Hand-over note after the visit to the parts warehouse

The customer wants to bring shelves to the pickers. They need a low-profile lifting warehouse AGV: it drives under a rack, lifts it, carries it to a picking station and sets it down.

**The racks.** They are 1 m square on four corner legs, with 900 mm clear between the legs both ways and the underside 360 mm above the floor. A full rack weighs 500 kg. Its centre lies within 100 mm of the middle and at most 1 m up. Lifted, its legs must clear the floor by 15 mm, and lifting may take 5 s. The robot has to change direction under a raised rack without touching the legs, while the rack keeps facing the same way. Some robots will carry trays with four M8 screws on 340 x 300 mm.

**Running.** At least 1.1 m/s, a laden stop from full speed within 1 m, and eight hours on a charge at 48 V. The robot may weigh 210 kg at most, because of the mezzanine.

**The site.** It is indoors and dry, on painted concrete with lips of up to 5 mm and a grid of code stickers to steer by. The charging posts push out two spring contacts side by side, 44 mm apart, 110 mm above the floor, reaching 60 mm, for up to 30 A.

**People.** The rack area is fenced, but service staff go in. ISO 3691-4 applies. The robot must stop for a person ahead, and nobody touched by either end, anywhere across its width, may be hurt. As the robot lowers a load, its own parts must leave fingers the 25 mm of ISO 13854.

**Business.** We expect 300 a year. It is a middle-priced product: cost matters, but a stranded rack costs them more. We are a sheet-metal and machining shop. Large press or moulding tools can't be paid back at this volume, and fitters build the robots in small batches.

**Design reasoning**

**What the rack leaves me**

The legs' inner corners stand 636 mm from the rack's middle (450 x √2), and the body must turn inside that. I choose a body of 900 x 600 mm with its corners cut back 35. With 40 mm of rubber at each end, the farthest point is at 560 mm. The top stands at 325 mm and rises 60, so it meets the rack after 35 mm and lifts it 25.

The rack must keep its heading while the body turns, so the deck has to turn on the body. I put this axis above the lift. Below it, the lift motor's cables would have to cross a turning joint; above it, none do.

**Six wheels on an uneven floor**

Two drive wheels on the middle line let the robot turn on the spot, and four casters steady it. Fixed to a stiff chassis, the casters would bridge a dip and leave a drive wheel hanging. Sprung drive wheels fail on load range. I expect 188 kg empty, so 688 kg or 6,750 N laden, and I want 40% of that on the drive wheels, which is 2,700 N. Springs set for this would lift the whole empty robot, at 1,840 N.

So the weight sets the grip. Each drive wheel shares a rocker with a rear caster, and the front casters share a cross beam. Three pivots carry the chassis without rocking. With the casters trailing, the drive wheels get 305/465 x 225/385 = 38% of a central load. They carry more of the robot's own weight, since the drives sit on them, which makes it about 40% in all. At a friction of 0.2 the laden robot has 540 N of grip, against 344 N for 0.5 m/s² plus rolling resistance. A 5 mm lip tilts a rocker by less than 1°, and stop screws allow 3°.

The arms are 20 mm steel plate. With the load off centre I reckon with 4 kN on a pivot, so 4 x 225/385 = 2.34 kN on its drive wheel. On a 160 mm lever this bends the bored section of 7,600 mm³ to 49 MPa, against a yield of 225 at this thickness. The wheel stands 66 mm outboard, so it also twists the arm by 154 N m; this and the welds' fatigue must still be worked out.

Each drive wheel has a 400 W servo motor and a 20:1 right-angle gearbox: 1.27 x 20 x 0.9 = 22.86 N m rated, where 0.5 m/s² takes 14 plus rolling resistance. At 150 rpm a 160 mm wheel runs 1.26 m/s. Swinging laden casters round may take about 42 N m at each wheel, an estimate still to be tested; it would need a friction of 0.39 (525 N on 1,350 N). For this, the drives may pull with peak torque (68 N m), but only below 0.1 m/s. Braking isn't held to the rated torque, since 1.2 m/s² takes up to 33 N m at each wheel.

**Lifting 5.4 kN from a flat box**

A scissor lift folds flat, but with 300 mm arms folded to 40 mm its screw must push 5.35 kN / tan 7.7° = 40 kN. Four upright screws carry the load directly. One 110-tooth gear turns all four, so they can't get out of step. It is hollow, and the floor camera looks down through its hub on the turning axis, where the code stays in view during a turn.

The screws are Tr24 x 5 in bronze nuts, and at about 35% efficiency they lock themselves. A load 100 mm off towards one screw puts 3.1 kN on that nut, about 2 MPa on its thread. A 750 W motor through 16:1 could give 15 kN (2π x 0.35 x 34.4 N m / 5 mm); I limit the drive to 9.5 kN lasting. At 15 mm/s the stroke takes 4 s.

Four 25 mm posts guide the carriage. Lift base and carriage are milled aluminium, with the bores for screws and posts held to 0.05 mm in position, because four screws and four posts would otherwise fight each other.

**The turning deck**

A crossed roller bearing carries a 120-tooth ring gear, driven by a 30-tooth pinion. The motor gives 0.64 x 50 x 4 x 0.9 = 115 N m, limited to 100 lasting. A full rack of 1 m square has about 83 kg m², so that is 1.2 rad/s², plenty for the 33°/s that keeps the deck's corners at 0.3 m/s.

The deck is 15 mm aluminium. If a rack bears only on its ends, each end is a cantilever of 334 mm under 2,450 N and sags 2.6 mm; I reckon with 3. Steel of 10 mm would sag about as much and weigh 42 kg instead of 22.

**Fingers, feet and people**

Deck down, 32 mm stay open above the skin's ends. Take off 3 for the bend and 2 for the lower stop, and 27 remain. A sheet collar on the carriage fills the cover's window over the whole stroke, with 3.8 mm along its sides.

A safety laser scanner in the nose sees 180° through a slot that runs into the corner facets. Rubber safety edges cover both ends over the full width. They switch after 5 mm and give 20 more; a stop from 0.1 m/s should take 9. Where an edge is the only guard, the robot is held to that speed. A two-channel safety controller watches the braking ramp, then cuts the drives' torque and the brakes' supply, so the spring brakes close without software.

**What 300 a year asks of the shapes**

Skins, brackets and the 8 mm base plate are laser cut, and folded where needed, since no press tool pays. The frame is welded square tube. Pivot seats and wheel cores are sand cast iron: their patterns are cheap, and the castings need draft and machining stock. Gears are hobbed and induction hardened. The safety edges' channels are sawn from extruded rail. Motors, gearboxes, bearings, casters, battery, drives, sensors and safety edges are bought.

**Cables**

Most leads lie still along the side plates. The travel motors' leads are clipped to the rocker and again beside its pivot, where they hardly move. The turn motor's leads span from a tongue on the collar to a fixed shelf. The deck switch's lead hangs in a loop that rolls with the lift.

**Putting it together**

The frame is welded and coated first. The lift is built on the bench, where the four nuts are brought to one height while the central gear is still out of mesh; one tooth is 5/30 = 0.17 mm. It drops into the frame as a unit and is screwed from below. Rockers slide in from the sides, then come the beam, electrics, battery and skins. The base plate's wheel notches are open outward, so a worn wheel comes off sideways once its shell is away.

**Check against the note**

- Under a 360 mm rack: met, 325.
- Turning between the legs: met, 560 against 636.
- Legs 15 mm clear: met on a flat floor, 21 after the deck's bend and the base's sag. Where a leg passes a 5 mm lip about 16 remain, which is too close to call before it is measured.
- Lift within 5 s: met, 4 s.
- Rack keeps its heading: met, the deck turns without end at 33°/s, the body at 31 (0.3 m/s on 560 mm).
- 1.1 m/s: met, 1.26.
- Stop within 1 m: to be tested. At 1.2 m/s² braking takes 0.66 m plus reaction time. With the load 100 mm forward it needs a friction of about 0.5, so a dusty floor lengthens it. The scanners' fields must cover the laden stop measured on a dusty floor, and if that is over 1 m, the laden speed must drop towards 1.1 m/s. If even 1.1 is too fast, the drive wheels need more grip.
- 500 kg within its rating: to be tested. With the load at the rear limit, the nose would lift at an estimated 1.04 m/s². Rated torque gives 0.83 (570 N / 688 kg), so stability depends on the drives' limits. Peak torque could give 2.5 (1,700 N / 688 kg), and the safety controller only notices by the speed, when the nose is already rising. It must cut the torque before the robot and its rack tip over, which is to be tested.
- Eight hours at 48 V: not shown. 1,440 Wh at a mean of 160 W is 9 h, but the 24 V loads alone take up to 132 W (5.5 A), which leaves 28 for travel and lifting. The mean over a real shift must be worked out; above 180 W, or less as the battery wears, it needs a larger one.
- 210 kg: met on the estimate of 188, but that is over my own budget of 165; lift, deck and running gear took the excess.
- 5 mm lips: to be tested. The lowest screw heads are 21 mm up and the rockers have swing to spare. But to climb a sharp lip from rest, the laden front casters need 2,100 N x tan 30° = 1.2 kN, more than the 540 N of grip on a slippery floor, so the robot has to take lips rolling. After a stop against one, its program backs it off at 0.1 m/s for a run-up; under a rack it may do so only with the scanners asked for below, as nothing else guards the tail there. How long the run-up must be, and whether a slippery floor gives enough grip to swing the casters round for it, is to be tested.
- Charging posts: met. The contacts lie 44 mm apart, 110 up and 39 mm behind the rubber's face, within the posts' 60, on 10 mm² leads for the 30 A.
- Tray screws: met, four M8 threads on 340 x 300 mm.
- Code stickers: to be tested at full speed, with the customer's own stickers.
- Stranded racks: open. Key and button free the brakes for pushing, but only with 24 V, and the self-locking lift has no hand drive. A way to lower a rack from a dead robot must be added.
- 25 mm for fingers: met for racks, which stand on their legs before the deck is fully down: 30 at the ends and 28 over the cover's screw heads. Under a loaded tray with its weight 100 mm towards one end, about 26 remain, to be measured. A hand or foot still fits under the raised deck; only the fence and a warning sound keep it out. The lift must not move while the scanners asked for below see anyone within arm's reach.
- Stop for a person ahead: to be tested, together with the stopping distance; the scanner is there for it.
- Touch at either end: not shown on the bare robot, missed under a rack. Bare, it should stop from 0.1 m/s within the edges' give (9 of 20 mm), but their force on a leg must be measured, and a softer edge fitted if it can hurt. A 1 m rack stands 10 mm beyond the edges, so it touches first; then only the scanner guards the nose, and nothing the tail. Nothing watches the flanks either. Two safety scanners on opposite corners must replace the one in the nose and stop the robot before it or its rack touches anyone; how their fields leave out the rack's legs has to be worked out. The model below has none of the changes this list asks for, and all of them hold back its release.
- ISO 3691-4 as a whole: to be tested.
- Middle price: not costed; parts and hours must be priced for 300 a year before release.

The guide bushes are the tightest part of the lift: I estimate 550 N on one rated 980, still to be measured.

design.py (build123d, millimetres) builds the pieces and their assembly, and ends with product, the parts list, where each made piece names the folder of its shop programs. Its other words: bodies: what moves as one, the first standing still; joins: how the copies of a body hold; joints: a tree, each at 0 in the pose drawn; stops: copies that meet at the end of a range; couples: gears, screws, belts and cables; rolls: how it runs on the floor; cables: drawn only; order: each copy with the way it comes from, and how far; show: about six seconds of the product at work; along: threaded on before the wire is fixed; carries: the load of its use; yearly: how many are made in a year; spec: the ratings, loads, sizes and flows of such a product; turn: leaves its place by turning; drives: what moves each axis; tools: tool points with their payload; tolerances: datums, sizes and fits that matter, by piece. Part 1 of 4:

FILE: design.py
"""Low-profile lifting warehouse AGV for 500 kg: two drive wheels on rockers, four casters, a four-screw lift and a turning deck.

The nose with the scanner points to -x, so the left side is -y. The origin is on the floor between the drive wheels.
"""
import math

from build123d import *


def grid(x, y, at=(0, 0)):
    """Four places, x and y to either side of a point."""
    return [(at[0] + i * x, at[1] + j * y) for i in (-1, 1) for j in (-1, 1)]


def ring(circle, count, start=0, at=(0, 0)):
    """Places evenly spaced on a bolt circle."""
    turns = [math.radians(start + 360 * k / count) for k in range(count)]
    return [(at[0] + circle / 2 * math.cos(a), at[1] + circle / 2 * math.sin(a)) for a in turns]


SIDES = (-1, 1)  # left and right, or nose and tail
PITCH = {3: 0.5, 4: 0.7, 5: 0.8, 6: 1.0, 8: 1.25, 10: 1.5}  # metric coarse threads
CLEAR = {3: 3.4, 4: 4.5, 5: 5.5, 6: 6.6, 8: 9.0}  # clearance holes
SINK = 2.24  # ISO 10642 head, in diameters
SHEET_HOLE = 6.5  # a wide hole for M5 in bent sheet
LEAD_IN, DRAFT, CAST_STOCK = 0.5, 1.5, 2.5
SLIP = 0.02  # a spigot is so much under its H7 bore
CENTRAL_SEAT = 175.96  # the middle of N7, for a pressed bearing ring

# Body
LENGTH, WIDTH, HEIGHT, CORNER = 900, 600, 325, 35
DECK_T = 15  # 500 kg on bars at its ends bend it 3 mm
DECK_Z = HEIGHT - DECK_T
DECK_HOLES = grid(170, 150)  # M8, for a tray or rack pins
SHELL_T, SEAM = 1.5, 0.5
SIDE_TOP, END_TOP = 262, 278  # the orange wall rises across the corners
SHELL_LIP, SHELL_FOOT, LIP_X = 15, 20, 405
SIDE_BUTTON_X, SIDE_BUTTON_Z = 322, 200
PANEL_W, PANEL_Z = 510, 170
COVER_T, COVER_Z, BAND_Z, BAND_Y, BAND_CORNER = 1.2, 276, 250, 284, 22  # at its lowest, and bent by its rated load, the deck leaves the 25 mm that fingers need (ISO 13854)
COVER_WINDOW = (406, 274)  # the collar of the carriage slides in it, with a gap under 4 mm
END_X = LENGTH / 2 - SHELL_T  # the shells lie on the tail's posts and the nose's spacers here
COVER_L, BASE_L = 892, 894  # both stay clear of the shells' ends

# Fittings of nose and tail
BUTTON_D, BUTTON_HOLE = 22, 22.3
STOP_Y, STOP_Z = 210, 232  # stop buttons, sunk in wells
WELL_D, WELL_DEPTH, WELL_RIM, WELL_T, WELL_R = 58, 26, 84, 1.5, 3  # the head stands 11.5 proud, behind the safety edge's stroke; fingers reach round it to twist it free
PANEL_BUTTONS = (-222, -188)  # power and brake release
KEY_Z = 195  # under them the charge socket and the key switch
DISPLAY = (84, 36)  # status display
ANTENNA_Y, ANTENNA_HOLE, ANTENNA_H = -STOP_Y, 12.5, 10
LAMP_Y, LAMP_L, LAMP_HOLE = 75, 110, 6
SCAN_X, SCAN_Z, SCAN_SLOT, SCAN_REACH = -422, 137, 30, 18  # the slot crosses the nose and runs so far past the middle of each facet that the scanner sees 180 degrees
LINER_T, LINER_H, LINER_LIP, LINER_PLAY, LINER_END = 1.2, 38, 16, 0.5, 262  # a channel shuts the slot from behind
SCANNER, SCANNER_H, SCANNER_BASE, SCANNER_Z, SCANNER_PLAY = 80, 95, 50, 70, 2  # its front stands out through the nose
SCANNER_HOLES = grid(30, 14, (0, SCANNER_Z + SCANNER_BASE / 2))  # y and z
CHARGE_Z, CHARGE_WINDOW = 110, (88, 48)
BLOCK, BLOCK_HOLES = (124, 60, 14), grid(53, 20)
CONTACT, CONTACT_Y, CONTACT_R, CONTACT_SUNK, CONTACT_PLAY = (28, 36, 6), 22, 4.5, 3, 0.6
STUD_D, STUD_L, STUD_TAP = 12, BLOCK[2] - CONTACT_SUNK + 0.2, 9  # the contact reaches through the block, so that its lug is clamped on copper
EDGE_Z, EDGE_LEAD = 40, 235  # safety edges, and where their lead leaves
EDGE_L = {-1: 510, 1: WIDTH}  # both ends are guarded over the whole width: at the nose, corner pieces carry the edge on round the facets
EDGE_D, EDGE_R, EDGE_BEVEL, EDGE_WALL = 40, 10, 30, 2.5  # all hard parts stand 28 or more behind the rubber's face
EDGE_TRIP, EDGE_OVERTRAVEL = 5, 20  # its two chambers: the first switches, the second gives way while the robot stops, which takes 9 from 0.1 m/s
CHANNEL_H, CHANNEL_D, CHANNEL_T, CHANNEL_LIP, EDGE_SQUEEZE = 26, 8, 2, 5, 0.4
CHANNEL_FLANGE, CHANNEL_SHORT, CHANNEL_SLOT, CHANNEL_HOLE = 15, 10, 11, 6  # the rubber overhangs each end of its channel
CHANNEL_SCREW_Z = EDGE_Z + CHANNEL_H / 2 + 8  # in the flange above the rubber, where a key reaches them

# Frame
GROUND, BASE_T, BASE_W = 25, 8, 593
FLOOR = GROUND + BASE_T
TUBE, TUBE_T, TUBE_R = 25, 2.5, 4
RAIL_Y, RAIL_Z = 152.5, COVER_Z - TUBE / 2
MID_X, POST_X, POST_H = 217.5, END_X - TUBE / 2, COVER_Z - TUBE - FLOOR
SPACER_AF, SPACER_STUD, SPACER_TAP, NOSE_SPACER = 8, 10, 12, 30  # hexagon spacers M5 carry the nose, so that its posts stand behind the scanner's field
END_POSTS = [(x, s * RAIL_Y) for x in (NOSE_SPACER - POST_X, POST_X) for s in SIDES]
MID_POSTS = [(x, s * RAIL_Y) for x in (-MID_X, 285) for s in SIDES]  # the rear pair stands between pivot and caster
CROSS_L, CROSS_HOLES = 2 * RAIL_Y - TUBE, (-80, 0, 80)
SHELL_SCREW_Z, PANEL_SCREW_Z = 95, (190, 235)
END_POST_HOLES, MID_POST_HOLE = (CHANNEL_SCREW_Z, SHELL_SCREW_Z, *PANEL_SCREW_Z), 195
RIVET_HOLE, RIVET_HEAD, RIVET_L, RIVET_THREAD = 7, 7.9, 10, 5.5  # blind rivet nuts M5, as set
COVER_SCREW_X, PLATE_SCREW_X = (-300, -100, 100, 300), (-MID_X, 0, MID_X)
FOOT_SCREWS = grid(385, 288.5)  # near the corners, where the plate hardly flexes under the load
CAMERA_OPENING, CASTER_OPENING, NUT_OPENING, PAN_OPENING = 190, 150, 44, (90, 190)  # the lift base and the battery pan close the first and the last
BRACKET_T = 3

# Running gear
WHEEL_D, WHEEL_W, TRACK, TREAD_T = 160, 50, 500, 8
AXLE_Z = WHEEL_D / 2
RIM_D, RIM_BORE, WEB_T, WHEEL_PILOT, WHEEL_PAD = WHEEL_D - 2 * TREAD_T, 130, 12, 40, 84
WHEEL_HOLES = ring(63, 6, 30)
RIM_GROOVE, GROOVE_DEEP = (10, 14), 2  # from and to, either side of the middle; they key the tread
WHEEL_NOTCH = (80, 222)  # half length and inner edge
DRIVE_OPENINGS = ((-60, 56, 84), (-200, -112, 68))  # from, to and width: gearbox and motor dip into them as the rocker swings
ROCKER_X, ROCKER_Y, BEAM_X, SWING = 160, 184, -330, 3  # the three pivots put 40% of the laden weight on the drive wheels, and keep all six wheels down within the rating of the load
ARM_T, ARM_HUB, ARM_SPOT, ARM_CROWN = 20, 18.5, 30, 32  # the rolled plate is spot-faced to a true thickness at its pivot
REAR_CASTER, FRONT_CASTER_Y = (360, 208), 205
CASTERS = [(REAR_CASTER[0], s * REAR_CASTER[1]) for s in SIDES] + [(BEAM_X, s * FRONT_CASTER_Y) for s in SIDES]
CASTER_D, CASTER_W, CASTER_H, TRAIL, CASTER_HOLES = 75, 58, 105, 25, grid(37.5, 25)
PAD_T, CASTER_PAD = 10, (-95, 50, 76)  # welded plates; from, to and width
GEARBOX, GEARBOX_HOLES = (96, 76, 80), grid(12, 27) + grid(36, 27)
GEARBOX_PAD, GEARBOX_PAD_T, GEARBOX_TAP, TRAVEL_FACE, TRAVEL_RATIO = 100, 9, 19, 70, 20  # the plate is faced after welding
GEARBOX_DOWELS = [(s * 24, s * 27) for s in SIDES]  # they set the axle parallel to the pivot
SEAT_L, SEAT_W, SEAT_FOOT, CHEEK_L, CHEEK_T = 104, 72, 12, 66, 16
SEAT_AXIS, SEAT_HOLES = AXLE_Z - FLOOR, grid(42.5, 27)
BUFFER_D, BUFFER_H, BUFFER_PAD, BUFFER_DISH, BUFFER_HEX, BUFFER_STUD = 40, 25, 8, 4, 5, 16  # the stop screws of the swing, as set in the base plate
ROCKER_STOPS, BEAM_STOP = ((-75, 0), (106, 4)), 105  # from the pivot; a rocker's rear stop stands a little outboard, clear of the post
HEEL, TOE = SEAT_AXIS - BUFFER_H, BUFFER_D / 2 + 5  # the pads lie so far under the pivot, and an arm's land runs so far past the middle of its pad
BEARING_D, BEARING_OD, BEARING_B, SNAP_AT = 20, 47, 14, 3.5  # 6204 NR and 7204
END_FLOAT = 0.15  # at each snap ring; the outer rings slide in H7 seats, so that the locknut doesn't load the balls
PIN_GRIP, PIN_HEAD, PIN_HEAD_T = SEAT_W + 2 * (SNAP_AT + END_FLOAT), 28, 4
PIN_KEY, PIN_SOCKET, PIN_DRILL = 10.1, 11, (10, 15)  # a 10 mm hexagon key (ISO 2936) holds the pin while its locknut is drawn to 70 N m
SPACER_D, SPACER_L = 28, (PIN_GRIP - ARM_HUB) / 2 - BEARING_B
KM_D, KM_T, KM_PITCH, KM_THREAD, KM_SHOULDER, KM_RELIEF = 32, 9.6, 1, 12.5, 0.5, (18.4, 3)  # locknut GUK 20 on M20 x 1; the thread ends inside the bearing
GUARD_T, GUARD_W, GUARD_Y, GUARD_X, GUARD_TOP = 1.5, 50, 255, 90, 176
GUARD_HOLES = grid(GUARD_X + 13, 14)

# Servo motors: frame, length, flange, pilot, bolt circle, screw, shaft, shaft length (usual 60 and 80 flanges)
TRAVEL_MOTOR = (60, 130, 8, 50, 70, 5, 14, 30)
LIFT_MOTOR = (80, 165, 10, 70, 90, 6, 19, 35)
TURN_MOTOR = (60, 105, 8, 50, 70, 5, 14, 30)

# Lift
STROKE, OVERRUN = 60, 2
MODULE, BACKLASH, SMALL_TEETH, CENTRAL_TEETH, RING_TEETH = 2, 0.12, 30, 110, 120
SCREW_R = MODULE * (SMALL_TEETH + CENTRAL_TEETH) / 2
SCREWS, POSTS = ring(2 * SCREW_R, 4, 45), grid(165, 90)
LIFT_BASE, PLATE_R = (380, 276, 20), 20
LIFT_Z = FLOOR + LIFT_BASE[2]
LIFT_BASE_HOLES = grid(40, 118) + grid(140, 30)
HOUSING_D, HOUSING_FLANGE, FLANGE_T, HOUSING_DOWN, HOUSING_UP, HOUSING_SEAT, HOUSING_LIP = 56, 78, 8, 18, 26, 8, 41
HOUSING_HOLES = ring(67, 4, 45)
CLIP_D, CLIP_T, CLIP_SLOT = 49.5, 1.75, 1.85  # DIN 472 47
SCREW_Z = LIFT_Z - HOUSING_SEAT  # underside of the lower bearing
GEAR_B, GEAR_HUB, GEAR_HUB_L = 20, 28, 8
GEAR_Z = SCREW_Z + 2 * BEARING_B + GEAR_HUB_L
BIG_KEY, SMALL_KEY = (6, 20, 3.5, 2.8), (5, 16, 3.0, 2.3)  # DIN 6885: width, length, depth in shaft and in hub
JOURNAL_L, COLLAR_D, COLLAR_L = 2 * BEARING_B + GEAR_HUB_L + GEAR_B, 28, 6
KEY_AT = JOURNAL_L - (GEAR_HUB_L + GEAR_B) / 2
TR_D, TR_LEAD, TR_ROOT, TR_NUT_BORE, TR_NUT_ROOT, TR_PLAY = 24, 5, 18.5, 19, 24.5, 0.2  # Tr24 x 5
TR_FROM, TR_TO, TR_RELIEF = 140, 255, (18, 10)
NUT_D, NUT_L, NUT_FLANGE, NUT_SPIGOT, NUT_HOLES = 36, 40, 57, 4, ring(47, 4, 45)
HUB_BORE, HUB_SPIGOT, HUB_PLAY, HUB_DOWN, HUB_D, HUB_H, HUB_HOLES = 100, 110, 0.1, 8, 156, 44, ring(128, 4, 0)
THIN_D, THIN_OD, THIN_B = 150, 176, 13
CENTRAL_B, CENTRAL_LIP = 18, 169
CAMERA, CAMERA_WINDOW, CAMERA_HOLES = (60, 60, 38), 46, grid(24, 24)
CAMERA_Z = LIFT_Z + HUB_H + BRACKET_T
BRIDGE_X, BRIDGE_W, BRIDGE_H, BRIDGE_T, BRIDGE_LEG = (-38, 35), 120, 65, 10, 14
BRIDGE_HOLES, BRIDGE_DOWELS = grid(26, (BRIDGE_W - BRIDGE_LEG) / 2), [(0, s * (BRIDGE_W - BRIDGE_LEG) / 2) for s in SIDES]
BRIDGE_SINK, BRIDGE_TAP, DOWEL_D, DOWEL_L, DOWEL_DEEP, DOWEL_SLOT = 10, 13, 6, 20, 12, 6.8
LIFT_PILOT, LIFT_GEARBOX_HOLES, LIFT_AXIS, LIFT_FACE, LIFT_RATIO = 55, ring(70, 4, 45), 70, 65, 16
POST_D, POST_SEAT, POST_TAP = 25, 12, 22
FOOT_D, FOOT_H, FOOT_HOLES, FOOT_SINK, FOOT_TAP = 50, 45, ring(38, 4, 45), 6, 18  # with its foot, a post is held over 57 mm
BUSH_D, BUSH_L, BUSH_PILOT, BUSH_FLANGE, BUSH_HOLES = 40, 59, 8, 62, ring(51, 4, 0)  # LMFP25UU
HOLDER_T, HOLDER_SPIGOT = 13, 4
CAP_D, CAP_T, CUSHION_BORE, CUSHION_T, SLEEVE_D, SLEEVE_T = 34, 6, 24.4, 3, 32, 3
CARRIAGE, CARRIAGE_Z, CAP_OPENING = (396, 264, 20), 234, 36
BUSH_Z, EDGE_HOLE_Z = CARRIAGE_Z - HOLDER_T, CARRIAGE_Z + CARRIAGE[2] / 2  # the face of the bushes' flanges; the holes in the carriage's edges
COLLAR_Z, COLLAR_TAP = (212, DECK_Z - 5), 11  # the collar fills the cover's window over the whole stroke, and reaches to 5 under the deck
COLLAR_SCREW_L, COLLAR_HEAD = 10, (9, 1.5)  # its M5 screws have ultra-low heads, which pass through the cover's window
COLLAR_HOLES = [((s * 140, CARRIAGE[1] / 2), (0, 1, 0)) for s in SIDES] + [((CARRIAGE[0] / 2, s * 70), (1, 0, 0)) for s in SIDES]  # of one half: place and way
TONGUE_W, TONGUE_Z, TONGUE_HOLE = (70, 20), 110, 134  # the collar's tongue carries the clip of the turn motor's leads: its widths, its tip and its screw
NIPPLES = [((x, math.copysign(CARRIAGE[1] / 2, y)), (0, math.copysign(1, y), 0)) for x, y in SCREWS]  # each fills the cup above a nut; a grease gun reaches them under the raised deck
NIPPLE_BORE, NIPPLE_HOLE = 16, 10
NUT_PHASE = (SCREW_Z - CARRIAGE_Z) % TR_LEAD
POST_TOP = BUSH_Z + BUSH_PILOT + STROKE + OVERRUN + CUSHION_T
POST_L = POST_TOP - LIFT_Z + POST_SEAT
SLEEVE_L = BUSH_Z + BUSH_PILOT - BUSH_L - OVERRUN - CUSHION_T - LIFT_Z - FOOT_H
SWITCH_D, SWITCH_L, SWITCH_Y, SWITCH_W, SWITCH_T, SWITCH_BEND = 12, 45, -124, 23, 5, 1.5  # S355 is bent at 1.5 thicknesses
SWITCH_HOLES = [(21, SWITCH_Y), (33, SWITCH_Y)]
SWITCH_RELIEF, SWITCH_RELIEF_L, SWITCH_RELIEF_R = 4, 30, 3  # the bracket clears the central gear's teeth wherever its screws' play sets it
FLAG_X, FLAG_L, FLAG_W = 14, 102, 14
SWITCH_Z = (CARRIAGE_Z - FLAG_L + 1, CARRIAGE_Z - FLAG_L + STROKE - 1)  # the flag's end passes them 1 before each end of the stroke; slots set them
FLAG_HOLES = [(FLAG_X + 15, SWITCH_Y), (FLAG_X + 28, SWITCH_Y)]

# Deck turn
SLEW_D, SLEW_OD, SLEW_B, SLEW_PITCH, SLEW_SINK = 90, 210, 25, 147.5, 8.6  # crossed roller bearing
SLEW_INNER_HOLES, SLEW_OUTER_HOLES = ring(112, 12), ring(187, 12)
SLEW_PAD, SLEW_PAD_H, SLEW_PILOT_H, CARRIAGE_BORE = 136, 5, 3, 70
SLEW_Z = CARRIAGE_Z + CARRIAGE[2] + SLEW_PAD_H
RING_Z = SLEW_Z + SLEW_B  # the ring gear sits on the outer ring here
RING_BORE, RING_WEB, RING_RIM, RING_TAP = 166, 12, (200, 232), 13
DECK_SCREWS = ring(sum(RING_RIM) / 2, 8, 22.5)
TURN_X = MODULE * (SMALL_TEETH + RING_TEETH) / 2
TURN_D, TURN_L, TURN_PILOT, TURN_HOLES, TURN_TAP, TURN_RATIO = 80, 80, LIFT_PILOT, LIFT_GEARBOX_HOLES, 14, 50
TURN_POCKET, TURN_SUNK = TURN_D + 2, 12
TURN_SHAFT, TURN_B, TURN_KEY = 20, 22, (6, 25, 3.5, 2.8)
TURN_PINION_Z = RING_Z - (GEAR_B + TURN_B) / 2
ZERO_X, ZERO_Z, ZERO_LEAD = -132, 294, (-185, -50)
ZERO_LOOP = 135  # both legs of the switch's lead hang straight down to here, and its loop rolls with the lift
ZERO_GAP, ZERO_GAP_X, ZERO_GAP_Z = 32, -122, 286  # diameter, centre and floor of two scallops in the ring's rim: 29 wide and 10 deep, for an M12 switch
ZERO_HOLES = [(ZERO_X - 16, s * 13) for s in SIDES]
GLAND_D, GLAND_PITCH, GLAND_TAP = 12, 1.5, 11

# Electrics
BATTERY, BATTERY_X, RUNNER = (170, 250, 200), 321, 4
PAN_T, PAN_H, PAN_PLAY, PAN_HOLES = 2, 30, 1, grid(60, 70)
BATTERY_TOP = FLOOR + PAN_T + RUNNER + BATTERY[2]
PLATE_L, PLATE_T, PLATE_Z, SHELF = 760, 4, (172, 275), 40
PLATE_Y = RAIL_Y + TUBE / 2 + PLATE_T  # the face that carries the units
UNIT_Z, UNIT_H, UNIT_HOLE, EAR_T = 227, 76, 42, 4.5  # the screws end 0.5 inside the plate, clear of the rail behind it
DRIVE_X, SMALL_X, POWER_X, OUTER_X = 85, 185, (255, 315), 360
WIDE_X, SAFETY_X = sum(POWER_X) / 2, (POWER_X[0] + OUTER_X) / 2
UNIT_COLUMNS = [s * x for s in SIDES for x in (DRIVE_X, SMALL_X, *POWER_X, OUTER_X)]
ARM_CLIP, POST_CLIP, CLIP_POST = (66, 132), (146, 255), 80  # screws of the travel leads' clips: x and z on the rocker; x and y of a spacer beside its pivot, and this spacer's height
SHELF_CLIP, CLIP_Z = (222.5, 198), 175  # the turn motor's leads are held under the left shelf, and the zero switch's on the left front middle post
LARGE_CLIP, BIG_CLIP, SMALL_CLIP = (16, 14.5, 7, 294), (14, 14, 6.48, 292), (4, 11, 3.21, 268)  # bore, from there to the screw, straight run and arc of the lining
BAND_W, BAND_T, BAND_BEND, LINING_T, LINING_W, CLIP_LEGS = 12, 0.8, 1.5, 1.5, 14.4, 1.8
TRAY, TRAY_X, TRAY_Z, PILLAR_AF, PILLAR_TAP, STANDOFF_HOLE = (176, 272, 4), -326, 168, 13, 15, 4.2
PILLARS = grid(77, 110)
COMPUTER, COMPUTER_Y, COMPUTER_HOLES = (116, 110, 52), 55, grid(45, 61)
BOARD, BOARD_CORNER, BOARD_Y, BOARD_LIFT, BOARD_HOLES = (130, 90, 1.6), 3, -76, 12, grid(60, 40)
BOARD_PLUGS = [(x, y) for y in (-37, 37) for x in range(-45, 46, 15)]
SCANNER_FEET = [(-410, s * 60) for s in SIDES]
CHARGE_X = END_X - 0.5 - BLOCK[2]  # the face of the charge bracket
CHARGE_FEET = [(CHARGE_X - 16, s * 45) for s in SIDES]

# Holes of the base plate
SEAT_SCREWS = [(ROCKER_X + x, s * ROCKER_Y + y) for s in SIDES for x, y in SEAT_HOLES] + [(BEAM_X + y, x) for x, y in SEAT_HOLES]
GUARD_SCREWS = [(x, s * GUARD_Y + y) for s in SIDES for x, y in GUARD_HOLES]
PAN_SCREWS = [(BATTERY_X + x, y) for x, y in PAN_HOLES]
PILLAR_PLACES = [(TRAY_X + x, y) for x, y in PILLARS]
CLIP_POSTS = [(POST_CLIP[0], s * POST_CLIP[1]) for s in SIDES]
SWING_STOPS = [(ROCKER_X + x, s * (ROCKER_Y + y)) for s in SIDES for x, y in ROCKER_STOPS] + [(BEAM_X, s * BEAM_STOP) for s in SIDES]
BASE_M5 = GUARD_SCREWS + PAN_SCREWS + SCANNER_FEET + CHARGE_FEET + FOOT_SCREWS + CLIP_POSTS
# Holes of the lift base and the carriage
HOUSING_SCREWS = [(a + x, b + y) for a, b in SCREWS for x, y in HOUSING_HOLES]
NUT_SCREWS = [(a + x, b + y) for a, b in SCREWS for x, y in NUT_HOLES]
BUSH_SCREWS = [(a + x, b + y) for a, b in POSTS for x, y in BUSH_HOLES]
POST_FOOT_SCREWS = [(a + x, b + y) for a, b in POSTS for x, y in FOOT_HOLES]
BRIDGE_SCREWS = [(x - SCREW_R, y) for x, y in BRIDGE_HOLES]
DOWELS = [(x - SCREW_R, y) for x, y in BRIDGE_DOWELS]
TURN_SCREWS = [(TURN_X + x, y) for x, y in TURN_HOLES]
COLLAR_SCREWS = [((s * x, s * y), (s * u, s * v, 0)) for s in (1, -1) for (x, y), (u, v, _) in COLLAR_HOLES]

LOW, HIGH = (Align.CENTER, Align.CENTER, Align.MIN), (Align.CENTER, Align.CENTER, Align.MAX)
UP, DOWN, NOSE, TAIL, ACROSS = (0, 0, 1), (0, 0, -1), (-1, 0, 0), (1, 0, 0), (0, 1, 0)


# ---------------------------------------------------------------- sketches and features that several pieces share
def facing(point, way, x=None):
    """A place whose z axis points along way."""
    return Plane(point, x_dir=x or (TAIL if abs(way[0]) < 0.5 else (0, 1, 0)), z_dir=way).location


def level(places, z, way=UP):
    return [facing((x, y, z), way) for x, y in places]


def edgewise(holes, z, out=0):
    """Places on upright faces; holes: (x and y, the way that the face looks)."""
    return [facing(Vector(x, y, z) + Vector(way) * out, way) for (x, y), way in holes]


def cut_corners(length, width, corner):
    x, y = length / 2, width / 2
    return [(x, corner - y), (x, y - corner), (x - corner, y), (corner - x, y), (-x, y - corner), (-x, corner - y), (corner - x, -y), (x - corner, -y)]


def half_section(*points):
    """The (radius, z) outline of a turned piece."""
    with BuildSketch(Plane.XZ) as section:
        with BuildLine():
            Polyline(*points, close=True)
        make_face()
    return section.sketch


def folded(plane, t, *points, bend=1):
    """The section of sheet whose middle follows the points; bend is the inner radius, in thicknesses."""
    with BuildSketch(plane) as section:
        with BuildLine():
            FilletPolyline(*points, radius=(bend + 0.5) * t)
        trace(line_width=t)
    return section.sketch


def flange(a, b, t, height):
    """The section of a flange that turns up from the edge a to b of a floor (anticlockwise), 1 inside the corner a."""
    along = (Vector(b) - Vector(a)).normalized()
    plane = Plane(Vector(a) + along, x_dir=along.cross(Vector(UP)), z_dir=-along)
    return folded(plane, t, (-1, t / 2), (1.5 * t, t / 2), (1.5 * t, height)), along, (Vector(b) - Vector(a)).length - 2


def tap(d, depth=None):
    """A tapped hole; a blind one is drilled three pitches deeper."""
    if depth is None:
        Hole(d / 2)
    else:
        Cylinder(d / 2, depth, align=HIGH, mode=Mode.SUBTRACT)
        Cylinder(tap_drill(d) / 2, depth + 3 * PITCH[d], align=HIGH, mode=Mode.SUBTRACT)


def tap_drill(d):
    return round(d - PITCH[d] + 0.01, 1)


def seat(d, depth):
    """A bore with its lead-in."""
    Cylinder(d / 2, depth, align=HIGH, mode=Mode.SUBTRACT)
    Cone(d / 2, d / 2 + LEAD_IN, LEAD_IN, align=HIGH, mode=Mode.SUBTRACT)


def sunk(d):
    CounterSinkHole(CLEAR[d] / 2, SINK * d / 2, counter_sink_angle=90)


def teeth(count, z):
    """The outline of an involute spur gear with a tooth on +x."""
    pitch, angle = MODULE * count / 2, math.radians(20)
    base, tip, root = pitch * math.cos(angle), pitch + MODULE, pitch - 1.25 * MODULE
    half = lambda r: (math.pi * MODULE / 2 - BACKLASH) / (2 * pitch) + math.tan(angle) - angle - math.tan(a := math.acos(min(base / r, 1))) + a
    foot = pitch - 0.9 * MODULE
    flank = [(root, half(foot) + 0.2 * MODULE / root), (foot, half(foot)), (pitch, half(pitch)), (tip, half(tip))]
    edges, step = [], 2 * math.pi / count
    spot = lambda r, a: (r * math.cos(a), r * math.sin(a), z)
    for k in range(count):
        rise, fall = [spot(r, k * step - a) for r, a in flank], [spot(r, k * step + a) for r, a in flank[::-1]]
        edges += [Edge.make_line(*rise[:2]), Edge.make_three_point_arc(*rise[1:]), Edge.make_three_point_arc(rise[-1], spot(tip, k * step), fall[0]),
                  Edge.make_three_point_arc(*fall[:3]), Edge.make_line(*fall[2:]),
                  Edge.make_three_point_arc(fall[-1], spot(root, (k + 0.5) * step), spot(root, (k + 1) * step - flank[0][1]))]
    return Face(Wire(edges))


def trapezoid_width(d):
    """Width of the groove of the lift screw at a diameter; the nut's groove is the rest of the lead, plus the play."""
    return TR_LEAD / 2 + TR_PLAY / 2 + (d - TR_D + TR_LEAD / 2) * math.tan(math.radians(15))


def thread_turn(inside):
    """One turn of the groove of Tr24 x 5, right-handed; on +x the screw's groove is at z = 0."""
    ends = (TR_NUT_BORE - 1, TR_NUT_ROOT) if inside else (TR_ROOT, TR_D + 1)
    z = TR_LEAD / 2 if inside else 0
    a, b = [(TR_LEAD + TR_PLAY - trapezoid_width(d) if inside else trapezoid_width(d)) / 2 for d in ends]
    with BuildPart() as groove:
        with BuildLine() as path:
            Helix(TR_LEAD, TR_LEAD, TR_D / 2, center=(0, 0, z))
        sweep(half_section((ends[0] / 2, z - a), (ends[1] / 2, z - b), (ends[1] / 2, z + b), (ends[0] / 2, z + a)), path.line, is_frenet=True)
    return groove.part


def keyway(shaft, key, z):
    """A closed keyway on the +x side of a shaft along z."""
    with BuildSketch(Plane((shaft / 2 - key[2], 0, z), x_dir=UP, z_dir=TAIL)) as slot:
        SlotOverall(key[1], key[0])
    return slot.sketch


def tube(length):
    with BuildPart() as piece:
        with BuildSketch():
            RectangleRounded(TUBE, TUBE, TUBE_R)
            RectangleRounded(TUBE - 2 * TUBE_T, TUBE - 2 * TUBE_T, TUBE_R - TUBE_T, mode=Mode.SUBTRACT)
        extrude(amount=length)
    return piece.part


def drilled_tube(length, holes):
    """Square tube along z with holes for rivet nuts through one wall; holes: (z, the way that the wall faces)."""
    stock = tube(length)
    with BuildPart() as piece:
        add(stock)
        with Locations(*[facing(Vector(way) * TUBE / 2 + Vector(0, 0, z), way) for z, way in holes]):
            CounterSinkHole(RIVET_HOLE / 2, RIVET_HEAD / 2, 2 * TUBE_T, 90)
    return piece.part


def angle_bracket(t, foot, height, width, foot_holes, bend=1):
    """An upright whose outer face is x = 0, on a foot that points to +x."""
    with BuildPart() as piece:
        extrude(folded(Plane.XZ, t, (foot, t / 2), (t / 2, t / 2), (t / 2, height), bend=bend), amount=width / 2, both=True)
        for place in foot_holes:
            with Locations(place):
                Hole(3, 2 * t)
    return piece.part


# ---------------------------------------------------------------- skin
def make_top_plate():
    with BuildPart() as plate:
        with BuildSketch() as plan:
            Polygon(*cut_corners(LENGTH, WIDTH, CORNER), align=None)
            fillet(plan.vertices(), 12)
        extrude(amount=DECK_T)
        with Locations(*level(DECK_SCREWS, DECK_T)):
            sunk(8)
        with Locations(*DECK_HOLES):
            tap(8)
    return plate.part


def make_upper_cover():
    """Drawn upside down, as it is folded; its skirt is the black band."""
    edge = cut_corners(COVER_L, 2 * (BAND_Y - 2 * COVER_T), BAND_CORNER)
    with BuildPart() as cover:
        with BuildSketch():
            Polygon(*edge, align=None)
            RectangleRounded(*COVER_WINDOW, 5, mode=Mode.SUBTRACT)
            with Locations(*[(x, s * RAIL_Y) for x in COVER_SCREW_X for s in SIDES]):
                Circle(SHEET_HOLE / 2, mode=Mode.SUBTRACT)
        extrude(amount=COVER_T)
        for k in (1, 2, 3, 5, 6, 7):
            section, along, length = flange(edge[k], edge[(k + 1) % 8], COVER_T, COVER_Z + COVER_T - BAND_Z)
            extrude(section, amount=length, dir=along)
    return cover.part


def shell_half(side):
    """One long side with two corner facets and half of each end; the seams lie in the middle of nose and tail."""
    t, foot = SHELL_T, GROUND - SHELL_T
    x, y, cut = (LENGTH - t) / 2, (WIDTH - t) / 2, CORNER - t / 2 * (2 - math.sqrt(2))
    plan = [(-x, SEAM / 2), (-x, y - cut), (cut - x, y), (x - cut, y), (x, y - cut), (x, SEAM / 2)]
    ends = Plane.YZ
    with BuildPart() as shell:
        extrude(folded(Plane.XY.offset(foot), t, *[(a, side * b) for a, b in plan]), amount=END_TOP - foot, dir=UP)
        for end in SIDES:  # the rim climbs across each facet
            facet = Plane((end * (x - cut / 2), side * (y - cut / 2), 0), x_dir=(1, -end * side, 0), z_dir=(-end * side, -1, 0))
            with BuildSketch(facet):
                with BuildLine():
                    Polyline([(end * u, z) for u, z in ((-40, SIDE_TOP), (-21, SIDE_TOP), (21, END_TOP), (21, HEIGHT), (-40, HEIGHT))], close=True)
                make_face()
            extrude(amount=15, both=True, mode=Mode.SUBTRACT)
            if end < 0:  # the scanner's slot
                with BuildSketch(facet):
                    with Locations((SCAN_REACH, SCAN_Z)):
                        RectangleRounded(WIDTH / 2, SCAN_SLOT, 4, align=(Align.MAX, Align.CENTER))
                extrude(amount=WIDTH / 2, both=True, mode=Mode.SUBTRACT)
        with Locations((0, side * y, SIDE_TOP)):
            Box(LENGTH - 2 * CORNER - 8, 2 * t, HEIGHT, align=LOW, mode=Mode.SUBTRACT)
        for z, up, wide in ((SIDE_TOP, 1, SHELL_LIP), (foot, -1, SHELL_FOOT)):  # return flanges, with reliefs at their ends
            with Locations((0, side * y, z)):
                Box(2 * LIP_X + 4, 2 * t, 7 * t, mode=Mode.SUBTRACT)
            edge = z - up * t / 2
            extrude(folded(ends, t, (side * y, z - up * 5 * t), (side * y, edge), (side * (WIDTH / 2 - wide), edge)), amount=LIP_X, both=True)
        with Locations(*[(a, b, foot) for a, b in FOOT_SCREWS if b * side > 0]):
            Hole(SHEET_HOLE / 2, 2 * t)
        with Locations(*[facing((s * SIDE_BUTTON_X, side * y, SIDE_BUTTON_Z), (0, 1, 0)) for s in SIDES]):
            Hole(BUTTON_HOLE / 2, t)
        with BuildSketch(ends.offset(-x)):  # nose
            with Locations((0, SCANNER_Z + SCANNER_H / 2)):
                RectangleRounded(SCANNER + 2 * SCANNER_PLAY, SCANNER_H + 2 * SCANNER_PLAY, 3)
            with Locations(*[(side * RAIL_Y, z) for z in END_POST_HOLES]):
                Circle(SHEET_HOLE / 2)
            with Locations((side * LAMP_Y, STOP_Z)):
                Circle(LAMP_HOLE / 2)
            with Locations((STOP_Y if side > 0 else ANTENNA_Y, STOP_Z)):
                Circle((WELL_D if side > 0 else ANTENNA_HOLE) / 2)
        extrude(amount=t, both=True, mode=Mode.SUBTRACT)
        with BuildSketch(ends.offset(x)):  # tail
            with Locations((0, PANEL_Z - SEAM)):
                RectangleRounded(PANEL_W + 2 * SEAM, HEIGHT, 3, align=(Align.CENTER, Align.MIN))
            with Locations((0, CHARGE_Z)):
                RectangleRounded(*CHARGE_WINDOW, 6)
            with Locations((side * RAIL_Y, CHANNEL_SCREW_Z), (side * RAIL_Y, SHELL_SCREW_Z)):
                Circle(SHEET_HOLE / 2)
        extrude(amount=t, both=True, mode=Mode.SUBTRACT)
        if side > 0:
            with Locations(facing((0, EDGE_LEAD, EDGE_Z), TAIL)):
                Hole(LAMP_HOLE / 2)
    return shell.part


def make_left_shell():
    return shell_half(-1)


def make_right_shell():
    return shell_half(1)


def make_slot_liner():
    """It shuts half of the scanner's slot from behind; its lips are spot welded to the skin, whose inside is x = 0"""
    t, h, deep = LINER_T, (LINER_H + LINER_T) / 2, NOSE_SPACER - LINER_PLAY
    start, bend, step = SCANNER / 2 + SCANNER_PLAY, 2.5 * t, 4
    end = LINER_END + step + deep - 2 * bend
    half = [(t / 2, h + LINER_LIP), (t / 2, h), (deep - t / 2, h)]
    with BuildPart() as liner:
        extrude(folded(Plane.XZ.offset(-start), t, *half, *[(x, -z) for x, z in half[::-1]]), amount=end - start, dir=ACROSS)
        with BuildSketch():  # between its bends, its end follows the facet
            Polygon((-t, LINER_END), (bend, LINER_END), (bend, LINER_END + step), (deep - bend, end), (-t, end), align=None)
        extrude(amount=h + LINER_LIP, both=True, mode=Mode.SUBTRACT)
    return liner.part


def make_control_panel():
    """Its x is the robot's y, and its y the height over the floor."""
    with BuildPart() as panel:
        with BuildSketch():
            with Locations((0, (PANEL_Z + END_TOP) / 2)):
                RectangleRounded(PANEL_W, END_TOP - PANEL_Z, 3)
            with Locations(*[(s * RAIL_Y, z) for s in SIDES for z in PANEL_SCREW_Z]):
                Circle(SHEET_HOLE / 2, mode=Mode.SUBTRACT)
            with Locations(*[(y, z) for y in PANEL_BUTTONS for z in (STOP_Z, KEY_Z)]):
                Circle(BUTTON_HOLE / 2, mode=Mode.SUBTRACT)
            with Locations((STOP_Y, STOP_Z)):
                Circle(WELL_D / 2, mode=Mode.SUBTRACT)
            with Locations((0, STOP_Z)):
                RectangleRounded(*DISPLAY, 2, mode=Mode.SUBTRACT)
        extrude(amount=SHELL_T)
    return panel.part


def make_stop_well():
    """A spun cup, spot welded behind the skin; the inside of its floor is z = 0."""
    r, t = WELL_D / 2, WELL_T
    with BuildPart() as well:
        with BuildSketch(Plane.XZ):
            with BuildLine():
                FilletPolyline((BUTTON_HOLE / 2, -t / 2), (r + t / 2, -t / 2), (r + t / 2, WELL_DEPTH - t / 2), (WELL_RIM / 2, WELL_DEPTH - t / 2), radius=WELL_R + t / 2)
            trace(line_width=t)
        revolve(axis=Axis.Z)
    return well.part


def channel_section():
    h, t = CHANNEL_H / 2, CHANNEL_T
    side = [(CHANNEL_D, h), (CHANNEL_D, h - CHANNEL_LIP), (CHANNEL_D - t, h - CHANNEL_LIP), (CHANNEL_D - t, h - t), (t, h - t)]
    return [(0, h + CHANNEL_FLANGE), (t, h + CHANNEL_FLANGE), (t, h), *side, *[(a, -b) for a, b in side[::-1]], (0, -h)]


def lead_slot(end):
    """Middle and length of the slot in which an edge's lead slides; it runs out through the channel's right-hand end."""
    near, far = EDGE_LEAD - CHANNEL_SLOT / 2, EDGE_L[end] / 2
    return -end * (near + far) / 2, far - near


def edge_channel(end):
    middle, length = lead_slot(end)
    with BuildPart() as channel:
        with BuildSketch():
            Polygon(*channel_section(), align=None)
        extrude(amount=EDGE_L[end] / 2 - CHANNEL_SHORT, both=True)
        with Locations(*[facing((0, CHANNEL_SCREW_Z - EDGE_Z, s * RAIL_Y), TAIL) for s in SIDES]):
            Hole(CHANNEL_HOLE / 2)
        with BuildSketch(Plane((0, 0, middle), x_dir=UP, z_dir=TAIL)):
            SlotOverall(length, CHANNEL_SLOT)
        extrude(amount=CHANNEL_T, mode=Mode.SUBTRACT)
    return channel.part


def make_edge_channel():
    return edge_channel(-1)


def make_tail_channel():
    return edge_channel(1)


# ---------------------------------------------------------------- frame
def make_base_plate():
    """The notches are open to the sides, so that a worn wheel slides off its gearbox."""
    with BuildPart() as plate:
        with BuildSketch() as plan:
            Polygon(*cut_corners(BASE_L, BASE_W, CORNER), align=None)
            for s in SIDES:
                with Locations((0, s * BASE_W / 2)):
                    Rectangle(2 * WHEEL_NOTCH[0], BASE_W - 2 * WHEEL_NOTCH[1], mode=Mode.SUBTRACT)
                for start, end, width in DRIVE_OPENINGS:
                    with Locations(((start + end) / 2, s * ROCKER_Y)):
                        Rectangle(end - start, width, mode=Mode.SUBTRACT)
            with Locations((BATTERY_X, 0)):
                Rectangle(*PAN_OPENING, mode=Mode.SUBTRACT)
            fillet(plan.vertices(), 10)
            Circle(CAMERA_OPENING / 2, mode=Mode.SUBTRACT)
            with Locations(*CASTERS):
                Circle(CASTER_OPENING / 2, mode=Mode.SUBTRACT)
            with Locations(*SCREWS):
                Circle(NUT_OPENING / 2, mode=Mode.SUBTRACT)
        extrude(amount=BASE_T)
        with Locations(*level(LIFT_BASE_HOLES + SEAT_SCREWS, 0, DOWN)):
            sunk(8)
        with Locations(*BASE_M5):
            tap(5)
        with Locations(*SWING_STOPS):
            tap(10)
        with Locations(*PILLAR_PLACES):
            Hole(CLEAR[5] / 2)
    return plate.part


TUBES = {  # length, and the holes
    "End post": (POST_H, [(z - FLOOR, TAIL) for z in END_POST_HOLES]),
    "Middle post": (POST_H, [(MID_POST_HOLE - FLOOR, TAIL), (CLIP_Z - FLOOR, NOSE)]),
    "Rail": (2 * END_X, [(END_X + x, (0, 1, 0)) for x in COVER_SCREW_X] + [(END_X + x, TAIL) for x in PLATE_SCREW_X]),
    "Cross tube": (CROSS_L, [(CROSS_L / 2 + y, TAIL) for y in CROSS_HOLES]),
}


def make_end_post():
    return drilled_tube(*TUBES["End post"])


def make_middle_post():
    return drilled_tube(*TUBES["Middle post"])


def make_rail():
    return drilled_tube(*TUBES["Rail"])


def make_cross_tube():
    return drilled_tube(*TUBES["Cross tube"])


# ---------------------------------------------------------------- running gear
def heel(x):
    """A point of an arm's underside, which rises to both sides so that it lies flat on a pad at the end of the swing."""
    return x, abs(x) * math.tan(math.radians(SWING)) - HEEL / math.cos(math.radians(SWING))


def arm(outline, sharp, tapped=()):
    """A 20 mm plate about its pivot; the corners that the welded plates butt into stay sharp."""
    with BuildPart() as piece:
        with BuildSketch() as side:
            with BuildLine():
                Polyline(*outline, close=True)
            make_face()
            fillet([v for v in side.vertices() if all(math.dist((v.X, v.Y), p) > 0.1 for p in sharp)], 8)
        extrude(amount=ARM_T)
        with Locations(*[facing((0, 0, (ARM_T + s * ARM_HUB) / 2), (0, 0, s)) for s in SIDES]):
            Cylinder(ARM_SPOT / 2, ARM_T, align=LOW, mode=Mode.SUBTRACT)
            seat(BEARING_D, ARM_HUB)
        for place in tapped:
            with Locations(place):
                tap(5)
    return piece.part


ARM_TAPS = [(ARM_CLIP[0] - ROCKER_X, ARM_CLIP[1] - AXLE_Z)]


def make_rocker_arm():
    pad, caster = GEARBOX[2] / 2 + GEARBOX_PAD_T, CASTER_H + PAD_T - AXLE_Z
    a, b, c = -ROCKER_X - GEARBOX_PAD / 2 + 4, GEARBOX_PAD / 2 - ROCKER_X, REAR_CASTER[0] + CASTER_PAD[0] - ROCKER_X
    sharp = [(a, pad), (b, pad), (c, caster), (c + 45, caster)]
    front, rear = ROCKER_STOPS[0][0] - TOE, ROCKER_STOPS[1][0] + TOE
    return arm([*sharp[:2], (b, pad - 16), heel(front), heel(0), heel(rear), (rear, 0), (c, caster - 16), *sharp[2:], (c + 45, caster + 26), (c - 5, caster + 26),
                (c - 50, ARM_CROWN), (b + 55, ARM_CROWN), (b + 26, pad + 26), (a, pad + 26)], sharp, ARM_TAPS)


def make_caster_beam():
    c, top, toe = FRONT_CASTER_Y + CASTER_PAD[0], CASTER_H + PAD_T - AXLE_Z, BEAM_STOP + TOE
    half = [heel(toe), (toe, 0), (c, top - 16), (c, top), (c + 45, top), (c + 45, top + 26), (c - 5, top + 26), (25, ARM_CROWN)]
    return arm([heel(0)] + half + [(-x, y) for x, y in half[::-1]], [(s * x, y) for s in SIDES for x, y in half[3:5]])


def gearbox_plate_blank(t):
    with BuildPart() as blank:
        with BuildSketch(Plane.XY.offset(GEARBOX_PAD_T)):
            RectangleRounded(GEARBOX_PAD, GEARBOX[1], 5)
        extrude(amount=-t)
    return blank.part


def make_gearbox_plate():
    blank = gearbox_plate_blank(GEARBOX_PAD_T)
    with BuildPart() as plate:
        add(blank)
        with Locations(*GEARBOX_HOLES):
            Hole(CLEAR[8] / 2)
        with Locations(*level(GEARBOX_DOWELS, 0, DOWN)):
            seat(DOWEL_D, GEARBOX_PAD_T)
    return plate.part


def make_caster_plate():
    with BuildPart() as plate:
        with BuildSketch():
            with Locations(((CASTER_PAD[0] + CASTER_PAD[1]) / 2, 0)):
                RectangleRounded(CASTER_PAD[1] - CASTER_PAD[0], CASTER_PAD[2], 5)
            with Locations(*CASTER_HOLES):
                Circle(CLEAR[8] / 2, mode=Mode.SUBTRACT)
        extrude(amount=PAD_T)
    return plate.part


def pivot_seat_casting():
    """It is drawn from the sand by its sole, and has stock there and on both sides."""
    r, top, sole, lean = CHEEK_L / 2, SEAT_AXIS + CHEEK_L / 2, -CAST_STOCK, math.radians(DRAFT)
    slope, side, gap = math.tan(lean), SEAT_W / 2 + CAST_STOCK, SEAT_W / 2 - CHEEK_T
    crown = (r * math.cos(lean), SEAT_AXIS + r * math.sin(lean))
    half = [(SEAT_L / 2, sole), (SEAT_L / 2 - slope * (SEAT_FOOT - sole), SEAT_FOOT), (crown[0] + slope * (crown[1] - SEAT_FOOT), SEAT_FOOT), crown]
    fork = [(side + slope * (top - sole) / 2, sole), (side - slope * (top - sole) / 2 + 0.5, top + 1), (gap, top + 1), (gap - slope * (top - SEAT_FOOT), SEAT_FOOT)]
    with BuildPart() as casting:
        with BuildSketch(Plane.XZ) as outline:
            with BuildLine():
                Polyline(*[(-x, z) for x, z in half[::-1]], *half)
                ThreePointArc(crown, (0, top), (-crown[0], crown[1]))
            make_face()
            fillet([v for v in outline.vertices() if abs(v.Y - SEAT_FOOT) < 0.1 and abs(v.X) < r + 5], 4)
        extrude(amount=SEAT_W, both=True)
        with BuildSketch(Plane.YZ) as front:
            with BuildLine():
                Polyline(*fork, *[(-y, z) for y, z in fork[::-1]], close=True)
            make_face()
            fillet([v for v in front.vertices() if abs(v.Y - SEAT_FOOT) < 0.1], 4)
        extrude(amount=SEAT_L, both=True, mode=Mode.INTERSECT)
    return casting.part


def make_pivot_seat():
    casting = pivot_seat_casting()
    with BuildPart() as block:
        add(casting)
        Box(2 * SEAT_L, SEAT_W, 2 * SEAT_L, align=LOW, mode=Mode.INTERSECT)
        with Locations(*[facing((0, s * SEAT_W / 2, SEAT_AXIS), (0, s, 0)) for s in SIDES]):
            seat(BEARING_OD, SEAT_W / 2)
        with Locations(*SEAT_HOLES):
            tap(8)
    return block.part


def locknut_end():
    """The M20 x 1 end of a shaft, with its relief, below a bearing that stands on z = 0."""
    r, c, relief, z = BEARING_D / 2, 0.8, KM_RELIEF[0] / 2, KM_SHOULDER
    return [(0, z - KM_THREAD), (r - c, z - KM_THREAD), (r, z - KM_THREAD + c), (r, z), (relief, z), (relief, z + KM_RELIEF[1]), (r, z + KM_RELIEF[1])]


def pivot_pin_blank():
    r, top, drill = PIN_HEAD / 2, PIN_GRIP + PIN_HEAD_T, PIN_DRILL[0] / 2
    floor = top - PIN_DRILL[1]
    with BuildPart() as blank:
        revolve(half_section(*locknut_end(), (BEARING_D / 2, PIN_GRIP), (r, PIN_GRIP), (r, top - LEAD_IN), (r - LEAD_IN, top),
                             (drill + 1, top), (drill, top - 1), (drill, floor), (0, floor - drill * math.tan(math.radians(20)))), Axis.Z)
    return blank.part


def make_pivot_pin():
    blank = pivot_pin_blank()
    with BuildPart() as pin:
        add(blank)
        with BuildSketch(Plane.XY.offset(PIN_GRIP + PIN_HEAD_T)):
            RegularPolygon(PIN_KEY / 2, 6, major_radius=False)
        extrude(amount=-PIN_SOCKET, mode=Mode.SUBTRACT)
    return pin.part


def make_pivot_spacer():
    with BuildPart() as spacer:
        Cylinder(SPACER_D / 2, SPACER_L, align=LOW)
        Hole(BEARING_D / 2 + 0.1)
        chamfer(spacer.edges().filter_by(GeomType.CIRCLE), LEAD_IN)
    return spacer.part


def wheel_core_outline(stock=0):
    """Half of the section above the middle plane, from the pad of the screws to the rim; the recess stays as cast."""
    w, web, wall = WHEEL_W / 2, WEB_T / 2, RIM_BORE / 2
    return [(WHEEL_PAD / 2 - stock, web + stock), (WHEEL_PAD / 2 + 1, web - 1), (wall - 6, web - 1), (wall - 2, web + 3), (wall + stock / 8, w + stock), (RIM_D / 2 + stock, w + stock)]


def rim_groove():
    (inner, outer), r = RIM_GROOVE, RIM_D / 2
    return [(r, outer), (r - GROOVE_DEEP, outer), (r - GROOVE_DEEP, inner), (r, inner)]


def make_wheel_core():
    half = [(WHEEL_PILOT / 2, WEB_T / 2 - LEAD_IN), (WHEEL_PILOT / 2 + LEAD_IN, WEB_T / 2), *wheel_core_outline(), *rim_groove()]
    with BuildPart() as core:
        revolve(half_section(*half, *[(r, -z) for r, z in half[::-1]]), Axis.Z)
        with Locations(*WHEEL_HOLES):
            Hole(CLEAR[8] / 2)
    return core.part


def make_wheel_tread():
    w, r = WHEEL_W / 2, WHEEL_D / 2
    half = [(r - 0.4, w), (RIM_D / 2, w), *rim_groove()]
    with BuildPart() as tread:
        with BuildSketch(Plane.XZ) as section:  # crowned, which is also its draft
            Polygon((r, 0), *half, *[(a, -z) for a, z in half[::-1]], align=None)
            fillet([v for v in section.vertices() if r - 1 < v.X < r - 0.1], 3)
        revolve(axis=Axis.Z)
    return tread.part


def make_wheel_guard():
    t, top = GUARD_T, GUARD_TOP - FLOOR
    half = [(GUARD_X + 22, t / 2), (GUARD_X, t / 2), (GUARD_X, top - 50), (GUARD_X - 50, top)]
    with BuildPart() as guard:
        extrude(folded(Plane.XZ, t, *half, *[(-x, z) for x, z in half[::-1]]), amount=GUARD_W / 2, both=True)
        with Locations(*GUARD_HOLES):
            Hole(SHEET_HOLE / 2, 2 * t)
    return guard.part

# ---------------------------------------------------------------- lift
def make_lift_base():
    t = LIFT_BASE[2]
    with BuildPart() as base:
        with BuildSketch():
            RectangleRounded(*LIFT_BASE[:2], PLATE_R)
        extrude(amount=t)
        with Locations((0, 0, t)):
            seat(HUB_SPIGOT, t)
        with Locations(*level(SCREWS, t)):
            seat(HOUSING_D, t)
        with Locations(*level(POSTS, t)):
            seat(POST_D, POST_SEAT)
        with Locations(*level(DOWELS, t)):
            seat(DOWEL_D, DOWEL_L / 2)
        with Locations(*level(POSTS, 0, DOWN)):
            sunk(8)
        with Locations(*level(BRIDGE_SCREWS, 0, DOWN)):
            CounterBoreHole(CLEAR[6] / 2, 5.5, BRIDGE_SINK)
        with Locations(*level(POST_FOOT_SCREWS, 0, DOWN)):
            CounterBoreHole(CLEAR[5] / 2, 5, FOOT_SINK)
        for d, places in ((8, LIFT_BASE_HOLES), (6, HUB_HOLES), (5, HOUSING_SCREWS + SWITCH_HOLES)):
            with Locations(*places):
                tap(d)
    return base.part


def make_screw_housing():
    r, bore, c, clip = (HOUSING_D - SLIP) / 2, BEARING_OD / 2, LEAD_IN, 2 * BEARING_B - HOUSING_SEAT
    with BuildPart() as housing:
        revolve(half_section((HOUSING_LIP / 2, -HOUSING_DOWN), (r - c, -HOUSING_DOWN), (r, c - HOUSING_DOWN), (r, 0), (HOUSING_FLANGE / 2, 0), (HOUSING_FLANGE / 2, FLANGE_T),
                             (HOUSING_D / 2, FLANGE_T), (HOUSING_D / 2, HOUSING_UP - c), (HOUSING_D / 2 - c, HOUSING_UP), (bore + c, HOUSING_UP), (bore, HOUSING_UP - c),
                             (bore, clip + CLIP_SLOT), (CLIP_D / 2, clip + CLIP_SLOT), (CLIP_D / 2, clip), (bore, clip), (bore, -HOUSING_SEAT), (HOUSING_LIP / 2, -HOUSING_SEAT)), Axis.Z)
        with Locations(*HOUSING_HOLES):
            Hole(CLEAR[5] / 2)
    return housing.part


def lift_screw_blank():
    r, relief, collar = TR_D / 2, TR_RELIEF[0] / 2, JOURNAL_L + COLLAR_L
    with BuildPart() as blank:
        revolve(half_section(*locknut_end(), (BEARING_D / 2, JOURNAL_L), (COLLAR_D / 2, JOURNAL_L), (COLLAR_D / 2, collar), (r, collar + 2), (r, TR_FROM - TR_RELIEF[1]),
                             (relief, TR_FROM - TR_RELIEF[1]), (relief, TR_FROM), (r, TR_FROM), (r, TR_TO - 3), (r - 3, TR_TO), (0, TR_TO)), Axis.Z)
    return blank.part


def make_lift_screw():
    blank, groove = lift_screw_blank(), thread_turn(False)
    with BuildPart() as screw:
        add(blank)
        extrude(keyway(BEARING_D, BIG_KEY, KEY_AT), amount=BIG_KEY[0], mode=Mode.SUBTRACT)
        for z in range(TR_FROM - TR_LEAD, TR_TO + TR_LEAD, TR_LEAD):
            add(Pos(0, 0, z) * groove, mode=Mode.SUBTRACT)
    return screw.part


def lift_nut_blank():
    """The face that bears on the carriage is z = 0."""
    r, bore, c = (NUT_D - SLIP) / 2, TR_NUT_BORE / 2, LEAD_IN
    with BuildPart() as blank:
        revolve(half_section((bore, -NUT_L), (r - c, -NUT_L), (r, c - NUT_L), (r, -FLANGE_T), (NUT_FLANGE / 2, -FLANGE_T), (NUT_FLANGE / 2, 0), (r, 0),
                             (r, NUT_SPIGOT - c), (r - c, NUT_SPIGOT), (bore, NUT_SPIGOT)), Axis.Z)
    return blank.part


def make_lift_nut():
    blank, groove = lift_nut_blank(), thread_turn(True)
    with BuildPart() as nut:
        add(blank)
        with Locations(*NUT_HOLES):
            tap(5)
        for z in range(NUT_PHASE - NUT_L - 2 * TR_LEAD, NUT_SPIGOT, TR_LEAD):
            add(Pos(0, 0, z) * groove, mode=Mode.SUBTRACT)
    return nut.part


def keyed_gear(width, bore, key, hub):
    with BuildPart() as gear:
        extrude(teeth(SMALL_TEETH, 0), amount=width, dir=UP)
        Cylinder(GEAR_HUB / 2, hub, align=HIGH)
        with Locations((0, 0, width), facing((0, 0, -hub), DOWN)):
            seat(bore, width)
        Box(bore / 2 + key[3], key[0], 3 * width, align=(Align.MIN, Align.CENTER, Align.CENTER), mode=Mode.SUBTRACT)
    return gear.part


def make_lift_gear():
    """One on each screw, and one, turned over, on the lift gearbox."""
    return keyed_gear(GEAR_B, BEARING_D, BIG_KEY, GEAR_HUB_L)


def make_central_gear():
    with BuildPart() as gear:
        extrude(teeth(CENTRAL_TEETH, 0), amount=CENTRAL_B, dir=UP)
        Hole(CENTRAL_LIP / 2)
        with Locations(facing((0, 0, 0), DOWN)):
            seat(CENTRAL_SEAT, THIN_B + 2)
    return gear.part


def make_central_hub():
    r, c = (HUB_SPIGOT - HUB_PLAY) / 2, LEAD_IN
    with BuildPart() as hub:
        revolve(half_section((HUB_BORE / 2, -HUB_DOWN), (r - c, -HUB_DOWN), (r, c - HUB_DOWN), (r, 0), (HUB_D / 2, 0), (HUB_D / 2, HUB_H - THIN_B), (THIN_D / 2, HUB_H - THIN_B),
                             (THIN_D / 2, HUB_H - c), (THIN_D / 2 - c, HUB_H), (HUB_BORE / 2, HUB_H)), Axis.Z)
        with Locations(*HUB_HOLES):
            Hole(CLEAR[6] / 2)
    return hub.part


def make_camera_plate():
    """It also keeps the thin section bearing on the hub."""
    with BuildPart() as plate:
        with BuildSketch():
            Circle(HUB_D / 2)
            Circle(CAMERA_WINDOW / 2, mode=Mode.SUBTRACT)
            with Locations(*HUB_HOLES):
                Circle(3.5, mode=Mode.SUBTRACT)
            with Locations(*CAMERA_HOLES):
                Circle(CLEAR[4] / 2, mode=Mode.SUBTRACT)
        extrude(amount=BRACKET_T)
    return plate.part


def make_motor_bridge():
    with BuildPart() as bridge:
        with Locations((sum(BRIDGE_X) / 2, 0)):
            Box(BRIDGE_X[1] - BRIDGE_X[0], BRIDGE_W, BRIDGE_H, align=LOW)
            Box(BRIDGE_W, BRIDGE_W - 2 * BRIDGE_LEG, BRIDGE_H - BRIDGE_T, align=LOW, mode=Mode.SUBTRACT)
        with Locations((0, 0, BRIDGE_H)):
            seat(LIFT_PILOT, BRIDGE_T)
        with Locations(*LIFT_GEARBOX_HOLES):
            Hole(CLEAR[6] / 2)
        with Locations(*level(BRIDGE_HOLES, 0, DOWN)):
            tap(6, BRIDGE_TAP)
        with Locations(*level(BRIDGE_DOWELS, 0, DOWN)):
            seat(DOWEL_D, DOWEL_DEEP)
        with BuildSketch():  # the second dowel only clocks the bridge
            with Locations(BRIDGE_DOWELS[1]):
                SlotOverall(DOWEL_SLOT, DOWEL_D, rotation=90)
        extrude(amount=DOWEL_DEEP, mode=Mode.SUBTRACT)
    return bridge.part


def make_guide_post():
    with BuildPart() as post:
        Cylinder(POST_D / 2, POST_L, align=LOW)
        chamfer(post.edges().filter_by(GeomType.CIRCLE), 1)
        with Locations((0, 0, POST_L), facing((0, 0, 0), DOWN)):
            tap(8, POST_TAP)
    return post.part


def make_post_foot():
    with BuildPart() as foot:
        Cylinder(FOOT_D / 2, FOOT_H, align=LOW)
        with Locations((0, 0, FOOT_H), facing((0, 0, 0), DOWN)):
            seat(POST_D, FOOT_H)
        with Locations(*level(FOOT_HOLES, 0, DOWN)):
            tap(5, FOOT_TAP)
    return foot.part


def make_bush_holder():
    """It centres a ball bush under its bore in the carriage; the face that bears on the carriage is z = 0."""
    r, bore, c, floor = (BUSH_D - SLIP) / 2, BUSH_D / 2, LEAD_IN, BUSH_PILOT + 1 - HOLDER_T
    with BuildPart() as holder:
        revolve(half_section((CAP_OPENING / 2, HOLDER_SPIGOT), (r - c, HOLDER_SPIGOT), (r, HOLDER_SPIGOT - c), (r, 0), (BUSH_FLANGE / 2, 0), (BUSH_FLANGE / 2, -HOLDER_T),
                             (bore + c, -HOLDER_T), (bore, c - HOLDER_T), (bore, floor), (CAP_OPENING / 2, floor)), Axis.Z)
        with Locations(*BUSH_HOLES):
            Hole(CLEAR[5] / 2)
    return holder.part
